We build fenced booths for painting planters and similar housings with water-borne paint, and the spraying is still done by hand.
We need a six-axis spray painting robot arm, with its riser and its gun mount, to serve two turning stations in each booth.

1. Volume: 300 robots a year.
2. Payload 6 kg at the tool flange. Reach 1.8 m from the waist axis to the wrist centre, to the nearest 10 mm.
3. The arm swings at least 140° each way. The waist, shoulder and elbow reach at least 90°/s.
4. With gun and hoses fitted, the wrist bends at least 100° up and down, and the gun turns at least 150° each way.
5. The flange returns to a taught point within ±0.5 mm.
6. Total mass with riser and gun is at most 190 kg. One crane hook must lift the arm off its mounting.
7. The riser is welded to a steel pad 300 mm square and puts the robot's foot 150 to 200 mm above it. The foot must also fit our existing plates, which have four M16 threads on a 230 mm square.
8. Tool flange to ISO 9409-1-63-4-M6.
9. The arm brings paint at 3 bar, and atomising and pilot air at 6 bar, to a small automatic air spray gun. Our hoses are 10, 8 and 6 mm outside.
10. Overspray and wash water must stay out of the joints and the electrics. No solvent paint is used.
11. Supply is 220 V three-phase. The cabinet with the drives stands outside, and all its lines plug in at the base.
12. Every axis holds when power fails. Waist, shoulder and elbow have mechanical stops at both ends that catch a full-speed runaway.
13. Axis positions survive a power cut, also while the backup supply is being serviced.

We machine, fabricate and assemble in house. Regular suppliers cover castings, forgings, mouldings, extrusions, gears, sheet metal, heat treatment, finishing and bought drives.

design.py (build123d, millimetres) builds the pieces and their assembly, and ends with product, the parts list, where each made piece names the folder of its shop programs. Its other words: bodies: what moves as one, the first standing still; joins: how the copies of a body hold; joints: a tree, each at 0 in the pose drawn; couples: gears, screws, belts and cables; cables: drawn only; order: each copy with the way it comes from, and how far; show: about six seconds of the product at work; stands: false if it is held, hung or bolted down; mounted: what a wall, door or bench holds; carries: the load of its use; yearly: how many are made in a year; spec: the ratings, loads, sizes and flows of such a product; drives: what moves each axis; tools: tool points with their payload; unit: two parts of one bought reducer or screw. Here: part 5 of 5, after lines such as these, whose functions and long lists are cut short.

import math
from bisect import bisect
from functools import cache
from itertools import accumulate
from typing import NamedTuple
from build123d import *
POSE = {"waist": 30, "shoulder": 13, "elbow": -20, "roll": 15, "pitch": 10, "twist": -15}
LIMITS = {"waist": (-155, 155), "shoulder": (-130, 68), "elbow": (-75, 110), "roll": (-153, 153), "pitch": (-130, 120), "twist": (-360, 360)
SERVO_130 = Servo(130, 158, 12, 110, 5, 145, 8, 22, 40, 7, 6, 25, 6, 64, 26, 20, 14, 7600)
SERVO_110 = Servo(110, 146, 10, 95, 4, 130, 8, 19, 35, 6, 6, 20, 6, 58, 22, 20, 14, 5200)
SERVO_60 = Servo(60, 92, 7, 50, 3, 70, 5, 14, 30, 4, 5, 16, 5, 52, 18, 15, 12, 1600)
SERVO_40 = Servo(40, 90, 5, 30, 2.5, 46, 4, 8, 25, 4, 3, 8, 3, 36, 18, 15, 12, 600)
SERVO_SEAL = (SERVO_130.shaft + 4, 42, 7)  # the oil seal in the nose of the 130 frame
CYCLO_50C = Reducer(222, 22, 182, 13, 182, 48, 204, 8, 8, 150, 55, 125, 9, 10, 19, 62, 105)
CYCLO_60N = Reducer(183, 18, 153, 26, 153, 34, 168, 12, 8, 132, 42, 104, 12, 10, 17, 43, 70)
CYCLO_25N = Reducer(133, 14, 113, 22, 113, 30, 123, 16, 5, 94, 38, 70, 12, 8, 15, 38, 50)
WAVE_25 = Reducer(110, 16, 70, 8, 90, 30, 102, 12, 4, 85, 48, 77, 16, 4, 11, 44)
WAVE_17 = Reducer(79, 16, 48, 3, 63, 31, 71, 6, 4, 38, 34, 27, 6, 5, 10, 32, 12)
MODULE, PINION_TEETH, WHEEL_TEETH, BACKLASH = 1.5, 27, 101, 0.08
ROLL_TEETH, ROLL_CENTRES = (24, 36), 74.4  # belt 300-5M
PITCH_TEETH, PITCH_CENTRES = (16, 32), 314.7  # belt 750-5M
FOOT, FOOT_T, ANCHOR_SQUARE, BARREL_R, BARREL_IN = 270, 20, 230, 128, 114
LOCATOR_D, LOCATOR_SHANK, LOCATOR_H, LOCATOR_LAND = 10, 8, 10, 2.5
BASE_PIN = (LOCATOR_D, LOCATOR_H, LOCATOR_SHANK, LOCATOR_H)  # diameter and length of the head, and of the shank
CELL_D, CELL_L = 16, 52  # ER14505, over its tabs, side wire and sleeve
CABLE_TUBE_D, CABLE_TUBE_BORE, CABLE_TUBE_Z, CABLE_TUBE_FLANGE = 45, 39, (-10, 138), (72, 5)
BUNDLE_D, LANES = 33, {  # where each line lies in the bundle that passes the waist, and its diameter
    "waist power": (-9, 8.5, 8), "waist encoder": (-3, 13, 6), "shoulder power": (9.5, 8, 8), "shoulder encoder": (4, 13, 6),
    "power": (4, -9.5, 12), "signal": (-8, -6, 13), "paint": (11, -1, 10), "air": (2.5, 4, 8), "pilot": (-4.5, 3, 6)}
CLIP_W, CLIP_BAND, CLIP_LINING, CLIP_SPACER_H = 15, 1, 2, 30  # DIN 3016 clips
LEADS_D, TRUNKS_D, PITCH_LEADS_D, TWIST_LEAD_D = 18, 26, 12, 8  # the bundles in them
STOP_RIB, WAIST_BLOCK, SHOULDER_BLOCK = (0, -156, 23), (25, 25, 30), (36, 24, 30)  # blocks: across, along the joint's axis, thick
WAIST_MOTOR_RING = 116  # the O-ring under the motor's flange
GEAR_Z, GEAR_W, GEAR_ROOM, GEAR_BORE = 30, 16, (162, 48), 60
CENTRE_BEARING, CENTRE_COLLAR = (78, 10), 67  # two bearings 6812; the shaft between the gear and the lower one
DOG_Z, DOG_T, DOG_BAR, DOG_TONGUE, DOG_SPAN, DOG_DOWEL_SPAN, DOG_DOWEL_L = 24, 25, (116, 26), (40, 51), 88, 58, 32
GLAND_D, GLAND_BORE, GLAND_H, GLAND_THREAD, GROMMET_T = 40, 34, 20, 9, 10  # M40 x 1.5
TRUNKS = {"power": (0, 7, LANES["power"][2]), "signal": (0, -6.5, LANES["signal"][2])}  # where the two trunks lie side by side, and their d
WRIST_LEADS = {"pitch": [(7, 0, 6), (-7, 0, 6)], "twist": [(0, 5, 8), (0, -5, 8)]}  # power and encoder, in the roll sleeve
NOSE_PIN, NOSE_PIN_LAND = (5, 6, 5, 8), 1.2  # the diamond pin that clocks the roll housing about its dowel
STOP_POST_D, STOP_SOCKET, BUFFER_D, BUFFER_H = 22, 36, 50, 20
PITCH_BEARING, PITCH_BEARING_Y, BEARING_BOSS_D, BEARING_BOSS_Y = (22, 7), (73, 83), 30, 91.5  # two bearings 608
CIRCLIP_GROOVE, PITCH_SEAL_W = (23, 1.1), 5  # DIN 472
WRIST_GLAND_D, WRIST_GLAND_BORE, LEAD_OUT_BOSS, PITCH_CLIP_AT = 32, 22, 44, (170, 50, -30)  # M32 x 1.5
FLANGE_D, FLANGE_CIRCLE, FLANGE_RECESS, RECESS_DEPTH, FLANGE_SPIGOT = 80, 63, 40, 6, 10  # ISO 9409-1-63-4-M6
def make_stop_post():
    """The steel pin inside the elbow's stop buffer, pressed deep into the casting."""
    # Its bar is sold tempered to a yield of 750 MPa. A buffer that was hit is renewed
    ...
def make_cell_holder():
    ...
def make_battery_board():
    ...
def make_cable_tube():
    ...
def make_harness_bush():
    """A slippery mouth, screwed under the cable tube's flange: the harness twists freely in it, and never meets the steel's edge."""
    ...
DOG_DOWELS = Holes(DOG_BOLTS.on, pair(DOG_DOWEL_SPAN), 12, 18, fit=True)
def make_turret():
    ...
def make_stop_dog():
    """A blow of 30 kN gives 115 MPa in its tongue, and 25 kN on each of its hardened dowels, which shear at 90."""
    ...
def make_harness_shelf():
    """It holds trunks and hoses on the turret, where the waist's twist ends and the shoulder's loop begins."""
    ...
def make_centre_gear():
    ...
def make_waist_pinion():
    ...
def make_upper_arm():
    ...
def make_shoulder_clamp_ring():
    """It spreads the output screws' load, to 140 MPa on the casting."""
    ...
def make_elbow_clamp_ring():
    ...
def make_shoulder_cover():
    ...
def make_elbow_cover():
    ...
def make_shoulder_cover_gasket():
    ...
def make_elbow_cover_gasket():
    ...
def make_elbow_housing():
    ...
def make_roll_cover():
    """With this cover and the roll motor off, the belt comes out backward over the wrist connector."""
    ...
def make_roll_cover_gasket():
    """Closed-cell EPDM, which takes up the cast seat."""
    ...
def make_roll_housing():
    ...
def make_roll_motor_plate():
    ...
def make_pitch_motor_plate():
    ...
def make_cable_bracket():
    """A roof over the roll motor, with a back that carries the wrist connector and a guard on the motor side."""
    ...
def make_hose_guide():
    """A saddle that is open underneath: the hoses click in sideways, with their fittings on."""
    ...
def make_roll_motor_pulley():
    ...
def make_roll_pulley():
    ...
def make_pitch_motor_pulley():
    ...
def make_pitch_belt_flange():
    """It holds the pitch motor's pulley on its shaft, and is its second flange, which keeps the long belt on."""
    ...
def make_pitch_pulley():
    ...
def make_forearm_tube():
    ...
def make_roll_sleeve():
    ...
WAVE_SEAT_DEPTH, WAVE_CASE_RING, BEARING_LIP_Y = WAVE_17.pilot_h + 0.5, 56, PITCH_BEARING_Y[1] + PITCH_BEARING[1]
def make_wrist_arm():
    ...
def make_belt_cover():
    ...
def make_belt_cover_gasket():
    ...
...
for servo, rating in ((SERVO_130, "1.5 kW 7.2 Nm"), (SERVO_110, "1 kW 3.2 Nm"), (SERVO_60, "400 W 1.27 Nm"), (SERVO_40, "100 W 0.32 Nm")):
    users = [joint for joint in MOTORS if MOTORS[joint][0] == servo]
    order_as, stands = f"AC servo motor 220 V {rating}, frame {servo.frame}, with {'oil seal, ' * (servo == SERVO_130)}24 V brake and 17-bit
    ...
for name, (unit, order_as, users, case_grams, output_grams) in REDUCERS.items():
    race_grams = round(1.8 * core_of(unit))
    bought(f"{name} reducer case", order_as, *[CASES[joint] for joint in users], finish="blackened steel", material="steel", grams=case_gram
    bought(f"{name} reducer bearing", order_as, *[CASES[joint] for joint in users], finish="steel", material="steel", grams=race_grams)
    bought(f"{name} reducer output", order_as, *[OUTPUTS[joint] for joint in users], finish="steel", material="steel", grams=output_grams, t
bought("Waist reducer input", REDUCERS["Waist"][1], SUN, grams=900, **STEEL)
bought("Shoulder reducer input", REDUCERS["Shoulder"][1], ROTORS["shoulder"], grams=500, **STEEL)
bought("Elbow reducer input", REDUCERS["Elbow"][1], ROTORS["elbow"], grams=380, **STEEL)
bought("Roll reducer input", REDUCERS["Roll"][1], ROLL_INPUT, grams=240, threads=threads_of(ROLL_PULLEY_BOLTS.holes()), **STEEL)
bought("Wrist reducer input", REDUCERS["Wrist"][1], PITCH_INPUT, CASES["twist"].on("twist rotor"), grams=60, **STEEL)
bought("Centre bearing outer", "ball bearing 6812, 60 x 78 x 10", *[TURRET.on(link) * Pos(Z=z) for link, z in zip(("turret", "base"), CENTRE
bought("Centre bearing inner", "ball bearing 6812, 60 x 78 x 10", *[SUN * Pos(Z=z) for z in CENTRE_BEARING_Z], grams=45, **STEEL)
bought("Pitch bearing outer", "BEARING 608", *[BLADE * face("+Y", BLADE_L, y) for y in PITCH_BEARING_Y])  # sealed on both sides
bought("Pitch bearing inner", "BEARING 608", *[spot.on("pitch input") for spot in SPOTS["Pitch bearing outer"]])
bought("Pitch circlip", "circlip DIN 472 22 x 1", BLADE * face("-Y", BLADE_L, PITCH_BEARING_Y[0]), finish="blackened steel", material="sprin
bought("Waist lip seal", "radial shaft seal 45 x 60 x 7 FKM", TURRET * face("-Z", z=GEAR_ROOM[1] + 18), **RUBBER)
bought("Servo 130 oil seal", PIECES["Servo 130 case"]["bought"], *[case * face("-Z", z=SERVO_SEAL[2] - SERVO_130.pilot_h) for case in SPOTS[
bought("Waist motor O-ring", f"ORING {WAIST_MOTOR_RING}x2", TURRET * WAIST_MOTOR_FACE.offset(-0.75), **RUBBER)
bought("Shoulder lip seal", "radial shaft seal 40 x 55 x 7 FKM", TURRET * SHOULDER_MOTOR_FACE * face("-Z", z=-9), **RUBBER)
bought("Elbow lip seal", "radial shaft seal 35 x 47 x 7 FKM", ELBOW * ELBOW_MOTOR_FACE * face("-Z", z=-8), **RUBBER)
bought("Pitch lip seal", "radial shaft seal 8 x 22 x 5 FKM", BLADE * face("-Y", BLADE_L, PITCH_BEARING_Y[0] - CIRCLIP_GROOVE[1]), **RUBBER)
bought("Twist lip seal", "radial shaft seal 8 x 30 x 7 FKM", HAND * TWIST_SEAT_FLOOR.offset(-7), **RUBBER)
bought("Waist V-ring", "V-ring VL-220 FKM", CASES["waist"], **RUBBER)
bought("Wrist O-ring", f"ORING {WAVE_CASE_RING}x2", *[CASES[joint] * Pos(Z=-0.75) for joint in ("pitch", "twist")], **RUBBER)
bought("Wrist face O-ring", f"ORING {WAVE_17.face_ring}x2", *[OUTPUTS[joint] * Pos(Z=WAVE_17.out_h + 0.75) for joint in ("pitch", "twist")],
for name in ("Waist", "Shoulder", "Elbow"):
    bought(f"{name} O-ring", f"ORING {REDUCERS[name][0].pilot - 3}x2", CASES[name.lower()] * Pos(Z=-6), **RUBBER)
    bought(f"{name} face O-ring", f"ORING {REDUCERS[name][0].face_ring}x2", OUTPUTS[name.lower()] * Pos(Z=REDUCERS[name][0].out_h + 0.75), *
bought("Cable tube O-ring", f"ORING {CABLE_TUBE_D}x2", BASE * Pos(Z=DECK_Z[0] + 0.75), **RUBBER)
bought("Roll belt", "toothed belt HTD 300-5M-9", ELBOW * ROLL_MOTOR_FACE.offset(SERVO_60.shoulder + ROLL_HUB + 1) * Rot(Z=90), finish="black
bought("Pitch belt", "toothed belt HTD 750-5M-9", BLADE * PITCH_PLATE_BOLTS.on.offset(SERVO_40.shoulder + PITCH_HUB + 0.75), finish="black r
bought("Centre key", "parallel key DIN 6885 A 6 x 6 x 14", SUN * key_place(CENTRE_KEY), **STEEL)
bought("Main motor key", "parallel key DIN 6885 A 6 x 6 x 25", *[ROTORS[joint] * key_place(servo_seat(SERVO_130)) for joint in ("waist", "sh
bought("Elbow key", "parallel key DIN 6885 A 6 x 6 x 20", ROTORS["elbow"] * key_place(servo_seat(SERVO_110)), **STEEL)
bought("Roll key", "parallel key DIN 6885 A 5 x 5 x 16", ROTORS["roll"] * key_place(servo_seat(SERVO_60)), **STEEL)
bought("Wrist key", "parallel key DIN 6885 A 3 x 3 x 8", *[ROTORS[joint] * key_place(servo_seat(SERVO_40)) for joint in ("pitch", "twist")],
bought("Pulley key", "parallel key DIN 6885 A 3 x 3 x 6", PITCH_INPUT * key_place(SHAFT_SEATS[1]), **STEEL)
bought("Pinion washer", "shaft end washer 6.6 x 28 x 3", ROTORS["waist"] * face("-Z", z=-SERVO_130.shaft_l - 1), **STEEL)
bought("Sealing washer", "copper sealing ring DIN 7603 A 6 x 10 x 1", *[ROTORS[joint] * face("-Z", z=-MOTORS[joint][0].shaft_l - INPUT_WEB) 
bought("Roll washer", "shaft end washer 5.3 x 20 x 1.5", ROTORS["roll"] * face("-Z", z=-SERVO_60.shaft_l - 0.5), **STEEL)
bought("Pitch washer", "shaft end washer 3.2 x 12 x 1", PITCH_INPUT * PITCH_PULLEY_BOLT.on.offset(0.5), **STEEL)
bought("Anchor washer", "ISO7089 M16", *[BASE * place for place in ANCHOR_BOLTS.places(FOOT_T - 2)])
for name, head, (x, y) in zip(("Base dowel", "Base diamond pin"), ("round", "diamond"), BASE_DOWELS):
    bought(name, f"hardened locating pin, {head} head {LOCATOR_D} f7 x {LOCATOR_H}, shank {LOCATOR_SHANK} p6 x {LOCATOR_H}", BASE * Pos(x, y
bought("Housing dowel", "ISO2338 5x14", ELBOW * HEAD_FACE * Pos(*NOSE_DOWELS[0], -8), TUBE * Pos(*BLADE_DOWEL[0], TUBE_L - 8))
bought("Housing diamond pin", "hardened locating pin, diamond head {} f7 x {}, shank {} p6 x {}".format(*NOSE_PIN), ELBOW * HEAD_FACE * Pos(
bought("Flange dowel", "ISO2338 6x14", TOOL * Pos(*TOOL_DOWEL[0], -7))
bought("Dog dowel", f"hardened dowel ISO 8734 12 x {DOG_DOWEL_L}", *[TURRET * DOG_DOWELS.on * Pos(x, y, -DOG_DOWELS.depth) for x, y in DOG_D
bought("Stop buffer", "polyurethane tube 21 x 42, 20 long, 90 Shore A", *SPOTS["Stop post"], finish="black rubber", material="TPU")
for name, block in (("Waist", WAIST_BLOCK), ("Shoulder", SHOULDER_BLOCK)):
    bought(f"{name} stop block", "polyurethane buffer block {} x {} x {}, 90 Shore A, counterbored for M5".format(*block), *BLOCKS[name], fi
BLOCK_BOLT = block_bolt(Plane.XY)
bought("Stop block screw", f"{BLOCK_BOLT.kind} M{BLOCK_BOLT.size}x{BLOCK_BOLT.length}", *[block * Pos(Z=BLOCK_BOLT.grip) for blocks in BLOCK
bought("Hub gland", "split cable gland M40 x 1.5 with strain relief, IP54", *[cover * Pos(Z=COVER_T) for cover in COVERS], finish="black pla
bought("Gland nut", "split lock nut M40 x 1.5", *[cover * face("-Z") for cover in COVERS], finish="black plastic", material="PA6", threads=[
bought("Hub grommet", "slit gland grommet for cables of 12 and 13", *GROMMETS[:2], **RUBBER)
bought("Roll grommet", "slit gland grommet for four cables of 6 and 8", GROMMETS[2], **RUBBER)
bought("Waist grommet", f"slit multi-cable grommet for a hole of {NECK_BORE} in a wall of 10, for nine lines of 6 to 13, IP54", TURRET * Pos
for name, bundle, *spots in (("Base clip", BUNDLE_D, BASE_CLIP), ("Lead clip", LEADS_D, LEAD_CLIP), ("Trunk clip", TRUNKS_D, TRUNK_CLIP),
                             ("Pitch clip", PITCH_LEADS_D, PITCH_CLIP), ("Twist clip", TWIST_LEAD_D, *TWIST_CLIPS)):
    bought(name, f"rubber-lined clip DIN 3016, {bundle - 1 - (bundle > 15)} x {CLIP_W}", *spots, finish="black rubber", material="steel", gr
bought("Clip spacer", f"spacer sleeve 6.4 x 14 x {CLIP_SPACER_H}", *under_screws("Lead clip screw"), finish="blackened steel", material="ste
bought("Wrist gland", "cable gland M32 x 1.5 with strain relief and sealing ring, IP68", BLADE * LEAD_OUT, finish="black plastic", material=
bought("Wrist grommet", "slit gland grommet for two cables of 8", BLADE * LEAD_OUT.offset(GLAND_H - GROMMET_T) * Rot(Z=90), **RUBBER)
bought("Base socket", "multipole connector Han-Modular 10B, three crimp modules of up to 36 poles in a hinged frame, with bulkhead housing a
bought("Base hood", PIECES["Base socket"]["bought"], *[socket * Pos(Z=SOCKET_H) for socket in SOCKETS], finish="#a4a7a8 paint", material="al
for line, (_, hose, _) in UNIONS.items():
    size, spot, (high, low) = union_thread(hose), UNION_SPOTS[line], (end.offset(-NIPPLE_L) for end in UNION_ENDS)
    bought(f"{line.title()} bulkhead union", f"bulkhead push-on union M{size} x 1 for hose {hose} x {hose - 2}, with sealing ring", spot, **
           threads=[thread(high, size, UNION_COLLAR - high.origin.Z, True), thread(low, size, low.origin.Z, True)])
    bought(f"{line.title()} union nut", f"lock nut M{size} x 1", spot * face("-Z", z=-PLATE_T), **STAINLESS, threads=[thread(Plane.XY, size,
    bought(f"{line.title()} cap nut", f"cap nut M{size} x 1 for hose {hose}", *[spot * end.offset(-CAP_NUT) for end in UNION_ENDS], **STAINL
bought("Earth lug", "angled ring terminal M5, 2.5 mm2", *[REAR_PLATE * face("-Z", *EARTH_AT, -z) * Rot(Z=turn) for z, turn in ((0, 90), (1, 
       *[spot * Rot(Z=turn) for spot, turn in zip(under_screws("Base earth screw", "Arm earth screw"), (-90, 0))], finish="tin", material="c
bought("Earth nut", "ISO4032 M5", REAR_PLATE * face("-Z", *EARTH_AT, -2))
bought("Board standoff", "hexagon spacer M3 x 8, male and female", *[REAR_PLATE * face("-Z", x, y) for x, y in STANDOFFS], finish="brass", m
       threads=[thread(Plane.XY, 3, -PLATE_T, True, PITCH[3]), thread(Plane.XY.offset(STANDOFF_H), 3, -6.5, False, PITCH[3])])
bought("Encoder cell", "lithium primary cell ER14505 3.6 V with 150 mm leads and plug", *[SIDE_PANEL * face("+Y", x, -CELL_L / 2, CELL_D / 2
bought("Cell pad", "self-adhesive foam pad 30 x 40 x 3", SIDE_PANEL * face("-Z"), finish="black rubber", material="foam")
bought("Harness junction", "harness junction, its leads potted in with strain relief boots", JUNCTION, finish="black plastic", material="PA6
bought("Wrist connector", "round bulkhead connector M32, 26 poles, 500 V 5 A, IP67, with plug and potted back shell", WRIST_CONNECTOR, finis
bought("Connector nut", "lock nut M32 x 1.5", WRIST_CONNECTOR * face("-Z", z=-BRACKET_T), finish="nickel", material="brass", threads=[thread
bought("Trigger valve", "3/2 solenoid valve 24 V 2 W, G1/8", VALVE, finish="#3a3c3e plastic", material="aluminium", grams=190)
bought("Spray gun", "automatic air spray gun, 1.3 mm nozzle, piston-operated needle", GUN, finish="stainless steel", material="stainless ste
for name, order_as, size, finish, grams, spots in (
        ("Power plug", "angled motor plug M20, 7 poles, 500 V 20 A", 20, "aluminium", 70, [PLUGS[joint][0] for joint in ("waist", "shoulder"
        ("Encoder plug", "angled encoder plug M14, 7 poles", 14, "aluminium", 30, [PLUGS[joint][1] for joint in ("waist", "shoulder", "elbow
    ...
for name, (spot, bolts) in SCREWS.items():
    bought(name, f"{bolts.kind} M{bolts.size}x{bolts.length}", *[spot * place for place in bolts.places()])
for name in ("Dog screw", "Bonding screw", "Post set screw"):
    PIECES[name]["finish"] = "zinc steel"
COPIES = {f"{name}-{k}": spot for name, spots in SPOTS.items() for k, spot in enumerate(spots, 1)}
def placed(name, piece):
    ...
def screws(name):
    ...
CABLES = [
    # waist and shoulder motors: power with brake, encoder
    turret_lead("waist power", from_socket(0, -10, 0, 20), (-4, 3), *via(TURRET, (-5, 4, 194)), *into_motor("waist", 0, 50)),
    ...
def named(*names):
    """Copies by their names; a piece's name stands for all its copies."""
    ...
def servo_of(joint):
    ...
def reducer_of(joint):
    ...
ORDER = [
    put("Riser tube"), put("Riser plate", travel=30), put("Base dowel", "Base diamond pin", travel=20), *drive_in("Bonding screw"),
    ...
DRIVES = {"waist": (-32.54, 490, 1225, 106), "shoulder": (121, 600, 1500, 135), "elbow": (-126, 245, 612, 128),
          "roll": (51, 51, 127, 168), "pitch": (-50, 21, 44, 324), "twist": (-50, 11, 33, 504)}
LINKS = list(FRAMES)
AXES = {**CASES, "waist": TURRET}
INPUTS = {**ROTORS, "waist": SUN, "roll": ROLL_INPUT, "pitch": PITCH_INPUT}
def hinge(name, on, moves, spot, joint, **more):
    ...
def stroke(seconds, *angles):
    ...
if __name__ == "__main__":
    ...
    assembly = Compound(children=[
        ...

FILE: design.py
        *placed("Cell holder", make_cell_holder()),  # Cell holder
        *placed("Battery board", make_battery_board()),  # Battery board
        *placed("Cable tube", make_cable_tube()),  # Cable tube
        *placed("Harness bush", make_harness_bush()),  # Harness bush
        *placed("Stop post", make_stop_post()),  # Stop post
        *placed("Turret", make_turret()),  # Turret
        *placed("Stop dog", make_stop_dog()),  # Stop dog
        *placed("Harness shelf", make_harness_shelf()),  # Harness shelf
        *placed("Centre gear", make_centre_gear()),  # Centre gear
        *placed("Waist pinion", make_waist_pinion()),  # Waist pinion
        *placed("Upper arm", make_upper_arm()),  # Upper arm
        *placed("Shoulder cover", make_shoulder_cover()),  # Shoulder cover
        *placed("Elbow cover", make_elbow_cover()),  # Elbow cover
        *placed("Shoulder cover gasket", make_shoulder_cover_gasket()),  # Shoulder cover gasket
        *placed("Elbow cover gasket", make_elbow_cover_gasket()),  # Elbow cover gasket
        *placed("Shoulder clamp ring", make_shoulder_clamp_ring()),  # Shoulder clamp ring
        *placed("Elbow clamp ring", make_elbow_clamp_ring()),  # Elbow clamp ring
        *placed("Hose guide", make_hose_guide()),  # Hose guide
        *placed("Elbow housing", make_elbow_housing()),  # Elbow housing
        *placed("Cable bracket", make_cable_bracket()),  # Cable bracket
        *placed("Roll cover", make_roll_cover()),  # Roll cover
        *placed("Roll cover gasket", make_roll_cover_gasket()),  # Roll cover gasket
        *placed("Roll housing", make_roll_housing()),  # Roll housing
        *placed("Roll motor plate", make_roll_motor_plate()),  # Roll motor plate
        *placed("Roll motor pulley", make_roll_motor_pulley()),  # Roll motor pulley
        *placed("Roll pulley", make_roll_pulley()),  # Roll pulley
        *placed("Roll sleeve", make_roll_sleeve()),  # Roll sleeve
        *placed("Forearm tube", make_forearm_tube()),  # Forearm tube
        *placed("Wrist arm", make_wrist_arm()),  # Wrist arm
        *placed("Belt cover", make_belt_cover()),  # Belt cover
        *placed("Belt cover gasket", make_belt_cover_gasket()),  # Belt cover gasket
        *placed("Pitch motor plate", make_pitch_motor_plate()),  # Pitch motor plate
        *placed("Pitch motor pulley", make_pitch_motor_pulley()),  # Pitch motor pulley
        *placed("Pitch belt flange", make_pitch_belt_flange()),  # Pitch belt flange
        *placed("Pitch pulley", make_pitch_pulley()),  # Pitch pulley
        *placed("Pitch shaft", make_pitch_shaft()),  # Pitch shaft
        *placed("Wrist body", make_wrist_body()),  # Wrist body
        *placed("Lead stay", make_lead_stay()),  # Lead stay
        *placed("Tool flange", make_tool_flange()),  # Tool flange
        *placed("Gun holder", make_gun_holder()),  # Gun holder
        *placed("Gun post", make_gun_post()),  # Gun post
        *placed("Gun yoke", make_gun_yoke()),  # Gun yoke
        *placed("Servo 130 case", make_servo_case(SERVO_130)),  # Servo 130 case
        *placed("Servo 130 stator", make_servo_stator(SERVO_130)),  # Servo 130 stator
        *placed("Servo 130 bearing", make_servo_bearing(SERVO_130)),  # Servo 130 bearing
        *placed("Servo 130 brake", make_servo_brake(SERVO_130)),  # Servo 130 brake
        *placed("Servo 130 encoder", make_servo_encoder(SERVO_130)),  # Servo 130 encoder
        *placed("Servo 130 rotor", make_servo_rotor(SERVO_130)),  # Servo 130 rotor
        *placed("Servo 130 oil seal", make_lip_seal(*SERVO_SEAL)),  # Servo 130 oil seal
        *placed("Servo 110 case", make_servo_case(SERVO_110)),  # Servo 110 case
        *placed("Servo 110 stator", make_servo_stator(SERVO_110)),  # Servo 110 stator
        *placed("Servo 110 bearing", make_servo_bearing(SERVO_110)),  # Servo 110 bearing
        *placed("Servo 110 brake", make_servo_brake(SERVO_110)),  # Servo 110 brake
        *placed("Servo 110 encoder", make_servo_encoder(SERVO_110)),  # Servo 110 encoder
        *placed("Servo 110 rotor", make_servo_rotor(SERVO_110)),  # Servo 110 rotor
        *placed("Servo 60 case", make_servo_case(SERVO_60)),  # Servo 60 case
        *placed("Servo 60 stator", make_servo_stator(SERVO_60)),  # Servo 60 stator
        *placed("Servo 60 bearing", make_servo_bearing(SERVO_60)),  # Servo 60 bearing
        *placed("Servo 60 brake", make_servo_brake(SERVO_60)),  # Servo 60 brake
        *placed("Servo 60 encoder", make_servo_encoder(SERVO_60)),  # Servo 60 encoder
        *placed("Servo 60 rotor", make_servo_rotor(SERVO_60)),  # Servo 60 rotor
        *placed("Servo 40 case", make_servo_case(SERVO_40)),  # Servo 40 case
        *placed("Servo 40 stator", make_servo_stator(SERVO_40)),  # Servo 40 stator
        *placed("Servo 40 bearing", make_servo_bearing(SERVO_40)),  # Servo 40 bearing
        *placed("Servo 40 brake", make_servo_brake(SERVO_40)),  # Servo 40 brake
        *placed("Servo 40 encoder", make_servo_encoder(SERVO_40)),  # Servo 40 encoder
        *placed("Servo 40 rotor", make_servo_rotor(SERVO_40)),  # Servo 40 rotor
        *placed("Waist reducer case", make_reducer_case(CYCLO_50C)),  # Waist reducer case
        *placed("Waist reducer bearing", make_reducer_bearing(CYCLO_50C)),  # Waist reducer bearing
        *placed("Waist reducer output", make_reducer_output(CYCLO_50C)),  # Waist reducer output
        *placed("Shoulder reducer case", make_reducer_case(CYCLO_60N)),  # Shoulder reducer case
        *placed("Shoulder reducer bearing", make_reducer_bearing(CYCLO_60N)),  # Shoulder reducer bearing
        *placed("Shoulder reducer output", make_reducer_output(CYCLO_60N)),  # Shoulder reducer output
        *placed("Elbow reducer case", make_reducer_case(CYCLO_25N)),  # Elbow reducer case
        *placed("Elbow reducer bearing", make_reducer_bearing(CYCLO_25N)),  # Elbow reducer bearing
        *placed("Elbow reducer output", make_reducer_output(CYCLO_25N)),  # Elbow reducer output
        *placed("Roll reducer case", make_reducer_case(WAVE_25)),  # Roll reducer case
        *placed("Roll reducer bearing", make_reducer_bearing(WAVE_25)),  # Roll reducer bearing
        *placed("Roll reducer output", make_reducer_output(WAVE_25)),  # Roll reducer output
        *placed("Wrist reducer case", make_reducer_case(WAVE_17)),  # Wrist reducer case
        *placed("Wrist reducer bearing", make_reducer_bearing(WAVE_17)),  # Wrist reducer bearing
        *placed("Wrist reducer output", make_reducer_output(WAVE_17)),  # Wrist reducer output
        *placed("Waist reducer input", make_waist_input()),  # Waist reducer input
        *placed("Shoulder reducer input", make_input_gear(SERVO_130, 40, 102)),  # Shoulder reducer input
        *placed("Elbow reducer input", make_input_gear(SERVO_110, 35, 104)),  # Elbow reducer input
        *placed("Roll reducer input", make_hollow_wave_generator()),  # Roll reducer input
        *placed("Wrist reducer input", make_wave_generator()),  # Wrist reducer input
        *placed("Centre bearing outer", make_ring(70.4, *CENTRE_BEARING, 0.3)),  # Centre bearing outer
        *placed("Centre bearing inner", make_ring(GEAR_BORE, 70.2, CENTRE_BEARING[1])),  # Centre bearing inner
        *placed("Pitch bearing outer", make_ring(13, *PITCH_BEARING, 0.3)),  # Pitch bearing outer
        *placed("Pitch bearing inner", make_ring(8, 12.5, PITCH_BEARING[1])),  # Pitch bearing inner
        *placed("Pitch circlip", make_circlip()),  # Pitch circlip
        *placed("Waist lip seal", make_lip_seal(45, 60)),  # Waist lip seal
        *placed("Shoulder lip seal", make_lip_seal(40, 55)),  # Shoulder lip seal
        *placed("Elbow lip seal", make_lip_seal(35, 47)),  # Elbow lip seal
        *placed("Pitch lip seal", make_lip_seal(8, 22, PITCH_SEAL_W)),  # Pitch lip seal
        *placed("Twist lip seal", make_lip_seal(8, 30)),  # Twist lip seal
        *placed("Waist V-ring", make_v_ring()),  # Waist V-ring
        *placed("Wrist O-ring", make_o_ring(WAVE_CASE_RING)),  # Wrist O-ring
        *placed("Wrist face O-ring", make_o_ring(WAVE_17.face_ring)),  # Wrist face O-ring
        *placed("Waist O-ring", make_o_ring(CYCLO_50C.pilot - 3)),  # Waist O-ring
        *placed("Waist face O-ring", make_o_ring(CYCLO_50C.face_ring)),  # Waist face O-ring
        *placed("Waist motor O-ring", make_o_ring(WAIST_MOTOR_RING)),  # Waist motor O-ring
        *placed("Shoulder O-ring", make_o_ring(CYCLO_60N.pilot - 3)),  # Shoulder O-ring
        *placed("Shoulder face O-ring", make_o_ring(CYCLO_60N.face_ring)),  # Shoulder face O-ring
        *placed("Elbow O-ring", make_o_ring(CYCLO_25N.pilot - 3)),  # Elbow O-ring
        *placed("Elbow face O-ring", make_o_ring(CYCLO_25N.face_ring)),  # Elbow face O-ring
        *placed("Cable tube O-ring", make_o_ring(CABLE_TUBE_D)),  # Cable tube O-ring
        *placed("Roll belt", make_belt(ROLL_TEETH, ROLL_CENTRES)),  # Roll belt
        *placed("Pitch belt", make_belt(PITCH_TEETH, PITCH_CENTRES)),  # Pitch belt
        *placed("Centre key", make_key(6, 14)),  # Centre key
        *placed("Main motor key", make_key(6, 25)),  # Main motor key
        *placed("Elbow key", make_key(6, 20)),  # Elbow key
        *placed("Roll key", make_key(5, 16)),  # Roll key
        *placed("Wrist key", make_key(3, 8)),  # Wrist key
        *placed("Pulley key", make_key(3, 6)),  # Pulley key
        *placed("Pinion washer", make_ring(6.6, 28, 3)),  # Pinion washer
        *placed("Sealing washer", make_ring(6.2, 10, 1)),  # Sealing washer
        *placed("Roll washer", make_ring(5.3, 20, 1.5)),  # Roll washer
        *placed("Pitch washer", make_ring(3.2, 12, 1)),  # Pitch washer
        *placed("Anchor washer", make_ring(17, 30, 3)),  # Anchor washer
        *placed("Base dowel", make_locator(*BASE_PIN)),  # Base dowel
        *placed("Base diamond pin", make_locator(*BASE_PIN, LOCATOR_LAND)),  # Base diamond pin
        *placed("Housing dowel", make_ring(0, 5, 14, 0.5)),  # Housing dowel
        *placed("Housing diamond pin", make_locator(*NOSE_PIN, NOSE_PIN_LAND)),  # Housing diamond pin
        *placed("Flange dowel", make_ring(0, 6, 14, 0.6)),  # Flange dowel
        *placed("Dog dowel", make_ring(0, DOG_DOWELS.d, DOG_DOWEL_L, 1)),  # Dog dowel
        *placed("Stop buffer", make_ring(STOP_POST_D - 1, BUFFER_D, BUFFER_H)),  # Stop buffer
        *placed("Waist stop block", make_stop_block(WAIST_BLOCK)),  # Waist stop block
        *placed("Shoulder stop block", make_stop_block(SHOULDER_BLOCK)),  # Shoulder stop block
        *placed("Stop block screw", make_screw(BLOCK_BOLT.kind, BLOCK_BOLT.size, BLOCK_BOLT.length)),  # Stop block screw
        *placed("Hub gland", make_gland()),  # Hub gland
        *placed("Gland nut", make_nut(GLAND_D, 46, 5)),  # Gland nut
        *placed("Hub grommet", make_gland_grommet(TRUNKS.values())),  # Hub grommet
        *placed("Roll grommet", make_gland_grommet([*WRIST_LEADS["pitch"], *WRIST_LEADS["twist"]])),  # Roll grommet
        *placed("Waist grommet", make_waist_grommet()),  # Waist grommet
        *placed("Base clip", make_clip(BUNDLE_D)),  # Base clip
        *placed("Lead clip", make_clip(LEADS_D)),  # Lead clip
        *placed("Trunk clip", make_clip(TRUNKS_D)),  # Trunk clip
        *placed("Pitch clip", make_clip(PITCH_LEADS_D)),  # Pitch clip
        *placed("Twist clip", make_clip(TWIST_LEAD_D)),  # Twist clip
        *placed("Clip spacer", make_ring(6.4, 14, CLIP_SPACER_H)),  # Clip spacer
        *placed("Wrist gland", make_gland(WRIST_GLAND_D, WRIST_GLAND_BORE)),  # Wrist gland
        *placed("Wrist grommet", make_gland_grommet(WRIST_LEADS["twist"], WRIST_GLAND_BORE)),  # Wrist grommet
        *placed("Base socket", make_base_socket()),  # Base socket
        *placed("Base hood", make_base_hood()),  # Base hood
        *placed("Paint bulkhead union", make_union("paint")),  # Paint bulkhead union
        *placed("Paint union nut", make_union_nut("paint")),  # Paint union nut
        *placed("Paint cap nut", make_cap_nut("paint")),  # Paint cap nut
        *placed("Air bulkhead union", make_union("air")),  # Air bulkhead union
        *placed("Air union nut", make_union_nut("air")),  # Air union nut
        *placed("Air cap nut", make_cap_nut("air")),  # Air cap nut
        *placed("Pilot bulkhead union", make_union("pilot")),  # Pilot bulkhead union
        *placed("Pilot union nut", make_union_nut("pilot")),  # Pilot union nut
        *placed("Pilot cap nut", make_cap_nut("pilot")),  # Pilot cap nut
        *placed("Earth lug", make_lug()),  # Earth lug
        *placed("Earth nut", make_nut(5, 8, 4.7)),  # Earth nut
        *placed("Board standoff", make_standoff()),  # Board standoff
        *placed("Encoder cell", make_ring(0, CELL_D, CELL_L, 1.5)),  # Encoder cell
        *placed("Cell pad", make_cell_pad()),  # Cell pad
        *placed("Harness junction", make_junction()),  # Harness junction
        *placed("Wrist connector", make_wrist_connector()),  # Wrist connector
        *placed("Connector nut", make_nut(32, 36, 5)),  # Connector nut
        *placed("Trigger valve", make_valve()),  # Trigger valve
        *placed("Spray gun", make_spray_gun()),  # Spray gun
        *placed("Power plug", make_plug(20)),  # Power plug
        *placed("Encoder plug", make_plug(14)),  # Encoder plug
        *placed("Angled wrist power plug", make_plug(15)),  # Angled wrist power plug
        *placed("Straight wrist power plug", make_plug(15, straight=True)),  # Straight wrist power plug
        *placed("Small angled plug", make_plug(12)),  # Small angled plug
        *placed("Small straight plug", make_plug(12, straight=True)),  # Small straight plug
        *screws("Deck plug"),  # Deck plug
        *screws("Base earth screw"),  # Base earth screw
        *screws("Arm earth screw"),  # Arm earth screw
        *screws("Roll cover screw"),  # Roll cover screw
        *screws("Anchor bolt"),  # Anchor bolt
        *screws("Plate screw"),  # Plate screw
        *screws("Panel screw"),  # Panel screw
        *screws("Socket screw"),  # Socket screw
        *screws("Earth screw"),  # Earth screw
        *screws("Board screw"),  # Board screw
        *screws("Cell holder screw"),  # Cell holder screw
        *screws("Cable tube screw"),  # Cable tube screw
        *screws("Waist case screw"),  # Waist case screw
        *screws("Waist output screw"),  # Waist output screw
        *screws("Waist motor screw"),  # Waist motor screw
        *screws("Waist shaft screw"),  # Waist shaft screw
        *screws("Waist drain plug"),  # Waist drain plug
        *screws("Dog screw"),  # Dog screw
        *screws("Waist grease plug"),  # Waist grease plug
        *screws("Shoulder case screw"),  # Shoulder case screw
        *screws("Shoulder output screw"),  # Shoulder output screw
        *screws("Shoulder motor screw"),  # Shoulder motor screw
        *screws("Shoulder shaft screw"),  # Shoulder shaft screw
        *screws("Shoulder drain plug"),  # Shoulder drain plug
        *screws("Shoulder grease plug"),  # Shoulder grease plug
        *screws("Shoulder cover screw"),  # Shoulder cover screw
        *screws("Elbow cover screw"),  # Elbow cover screw
        *screws("Arm guide screw"),  # Arm guide screw
        *screws("Elbow case screw"),  # Elbow case screw
        *screws("Elbow output screw"),  # Elbow output screw
        *screws("Elbow motor screw"),  # Elbow motor screw
        *screws("Elbow shaft screw"),  # Elbow shaft screw
        *screws("Elbow drain plug"),  # Elbow drain plug
        *screws("Elbow grease plug"),  # Elbow grease plug
        *screws("Junction screw"),  # Junction screw
        *screws("Bracket screw"),  # Bracket screw
        *screws("Elbow guide screw"),  # Elbow guide screw
        *screws("Valve screw"),  # Valve screw
        *screws("Roll plate screw"),  # Roll plate screw
        *screws("Roll motor screw"),  # Roll motor screw
        *screws("Roll shaft screw"),  # Roll shaft screw
        *screws("Roll pulley screw"),  # Roll pulley screw
        *screws("Roll case screw"),  # Roll case screw
        *screws("Roll housing screw"),  # Roll housing screw
        *screws("Access plug"),  # Access plug
        *screws("Roll output screw"),  # Roll output screw
        *screws("Wrist arm screw"),  # Wrist arm screw
        *screws("Pitch plate screw"),  # Pitch plate screw
        *screws("Pitch motor screw"),  # Pitch motor screw
        *screws("Pitch shaft screw"),  # Pitch shaft screw
        *screws("Pitch pulley screw"),  # Pitch pulley screw
        *screws("Wave generator screw"),  # Wave generator screw
        *screws("Pitch case screw"),  # Pitch case screw
        *screws("Pitch output screw"),  # Pitch output screw
        *screws("Belt cover screw"),  # Belt cover screw
        *screws("Twist motor screw"),  # Twist motor screw
        *screws("Twist shaft screw"),  # Twist shaft screw
        *screws("Twist case screw"),  # Twist case screw
        *screws("Twist output screw"),  # Twist output screw
        *screws("Holder screw"),  # Holder screw
        *screws("Post set screw"),  # Post set screw
        *screws("Yoke screw"),  # Yoke screw
        *screws("Left gun screw"),  # Left gun screw
        *screws("Right gun screw"),  # Right gun screw
        *screws("Bonding screw"),  # Bonding screw
        *screws("Base clip screw"),  # Base clip screw
        *screws("Lead clip screw"),  # Lead clip screw
        *screws("Trunk clip screw"),  # Trunk clip screw
        *screws("Shelf screw"),  # Shelf screw
        *screws("Shelf guide screw"),  # Shelf guide screw
        *screws("Harness stay screw"),  # Harness stay screw
        *screws("Bush screw"),  # Bush screw
        *screws("Turret plug"),  # Turret plug
        *screws("Lifting plug"),  # Lifting plug
        *screws("Pitch clip screw"),  # Pitch clip screw
        *screws("Lead stay screw"),  # Lead stay screw
        *screws("Twist clip screw"),  # Twist clip screw
    ])

product = {
    "name": "Six-axis spray painting robot",
    "yearly": 300,

    "pieces": PIECES,
    "bodies": {body: [copy for copy, spot in COPIES.items() if spot.body == body] for body in dict.fromkeys([*LINKS, *(spot.body for spot in COPIES.values())])},
    "joins": [
        ["Riser plate-1", "Riser tube-1", "weld"],  # MAG fillet all round
        ["Waist lip seal-1", "Turret-1", "press"], ["Shoulder lip seal-1", "Turret-1", "press"], ["Elbow lip seal-1", "Elbow housing-1", "press"],
        ["Centre bearing outer-1", "Turret-1", "glue"],  # anaerobic bearing retainer of medium strength, which a puller breaks
        ["Roll sleeve-1", "Forearm tube-1", "press"], ["Waist grommet-1", "Turret-1", "press"],
        ["Pitch lip seal-1", "Wrist arm-1", "press"], ["Twist lip seal-1", "Wrist body-1", "press"], ["Waist V-ring-1", "Waist reducer case-1", "press"],
        *[[grommet, gland, "press"] for grommet, gland in zip(named("Hub grommet", "Roll grommet", "Wrist grommet"), named("Hub gland", "Wrist gland"))], ["Cell pad-1", "Battery panel-1", "glue"],
        ["Stop post-1", "Elbow housing-1", "press"], ["Stop buffer-1", "Stop post-1", "press"], ["Base dowel-1", "Riser plate-1", "press"], ["Base diamond pin-1", "Riser plate-1", "press"],
        ["Housing diamond pin-1", "Elbow housing-1", "press"],
        # Transition fits, k5 in the bearing and m6 in H7 for the dowels, drawn at their nominal sizes; each piece is also shut in at both ends
        *[[inner, "Waist reducer input-1", "press"] for inner in named("Centre bearing inner")], ["Flange dowel-1", "Tool flange-1", "press"],
        ["Dog dowel-1", "Turret-1", "press"], ["Dog dowel-2", "Turret-1", "press"],
        ["Housing dowel-1", "Elbow housing-1", "press"], ["Housing dowel-2", "Forearm tube-1", "press"],
    ],
    "joints": [
        # Ranges are the bare arm's, as it is sold. With this gun the controller's software limits are set to -118 in pitch, 2 degrees
        # before the gun can meet the wrist arm, and to 180 each way for roll and twist together, which the gun's hoses allow
        *[hinge(joint, on, moves, AXES[joint], joint, range=[end - POSE[joint] for end in LIMITS[joint]]) for joint, on, moves in zip(POSE, LINKS, LINKS[1:])],
        *[hinge(spot.body, MOTORS[joint][1].body, spot.body, spot, joint) for joint, spot in ROTORS.items()],
        *[hinge(INPUTS[joint].body, CASES[joint].body, INPUTS[joint].body, INPUTS[joint], joint) for joint in ("waist", "roll", "pitch")],
    ],
    "couples": [
        *[{"follows": INPUTS[joint].body, "drive": joint, "ratio": DRIVES[joint][0], "between": reducer_of(joint)[:1:-1], "unit": True} for joint in POSE],
        {"follows": "waist rotor", "drive": "centre gear", "ratio": -WHEEL_TEETH / PINION_TEETH, "between": ["Waist pinion-1", "Centre gear-1"]},
        {"follows": "roll rotor", "drive": "roll input", "between": ["Roll motor pulley-1", "Roll pulley-1"], "belt": "Roll belt-1"},
        {"follows": "pitch rotor", "drive": "pitch input", "between": ["Pitch motor pulley-1", "Pitch pulley-1"], "belt": "Pitch belt-1"},
    ],
    "drives": [{"joint": joint, "by": [servo_of(joint)[1], servo_of(joint)[4]], "rated": rated, "peak": peak, "speed": speed, "brake": True} for joint, (_, rated, peak, speed) in DRIVES.items()],
    "tools": [{"on": "Tool flange-1", "at": TOOL.at.position, "payload_kg": 6}],
    "cables": CABLES,
    "order": ORDER,
    "show": [stroke(1, 12, -14, -8, -15, 20, 15), stroke(1, 12, -26, -24, -15, 48, 15), stroke(1, -6, -10, 0, 20, -10, -30),
             stroke(2, -160, 0, 0, 0, 0, 0), stroke(1, -160, -26, -24, -30, 48, 40), stroke(2, 0, 0, 0, 0, 0, 0)],
    "stands": False,
    "mounted": ["Riser tube-1"],  # welded to the cell's frame, which is left out
    "carries": [{"on": ["Tool flange-1"], "newtons": 60}],
    "spec": {
        "grams": 166000,  # an estimate: 145 kg for the arm, 20 for the riser, 1 for the gun
        "mates": [["Tool flange-1", f"PCD {FLANGE_CIRCLE}"], ["Base-1", f"holes {ANCHOR_SQUARE}"]],
        "volts": 220,
        # Each flow goes on from its union through its hose to the gun
        "flows": [{"of": medium, "bar": bar, "in": (UNION_SPOTS[line] * UNION_ENDS[0].offset(-1)).at.position, "out": (UNION_SPOTS[line] * UNION_ENDS[1].offset(-1)).at.position, "bore": bore}
                  for line, medium, bar, bore in (("paint", "paint", 3, 5), ("air", "air", 6, 5), ("pilot", "air", 6, 2.5))],
    },
}
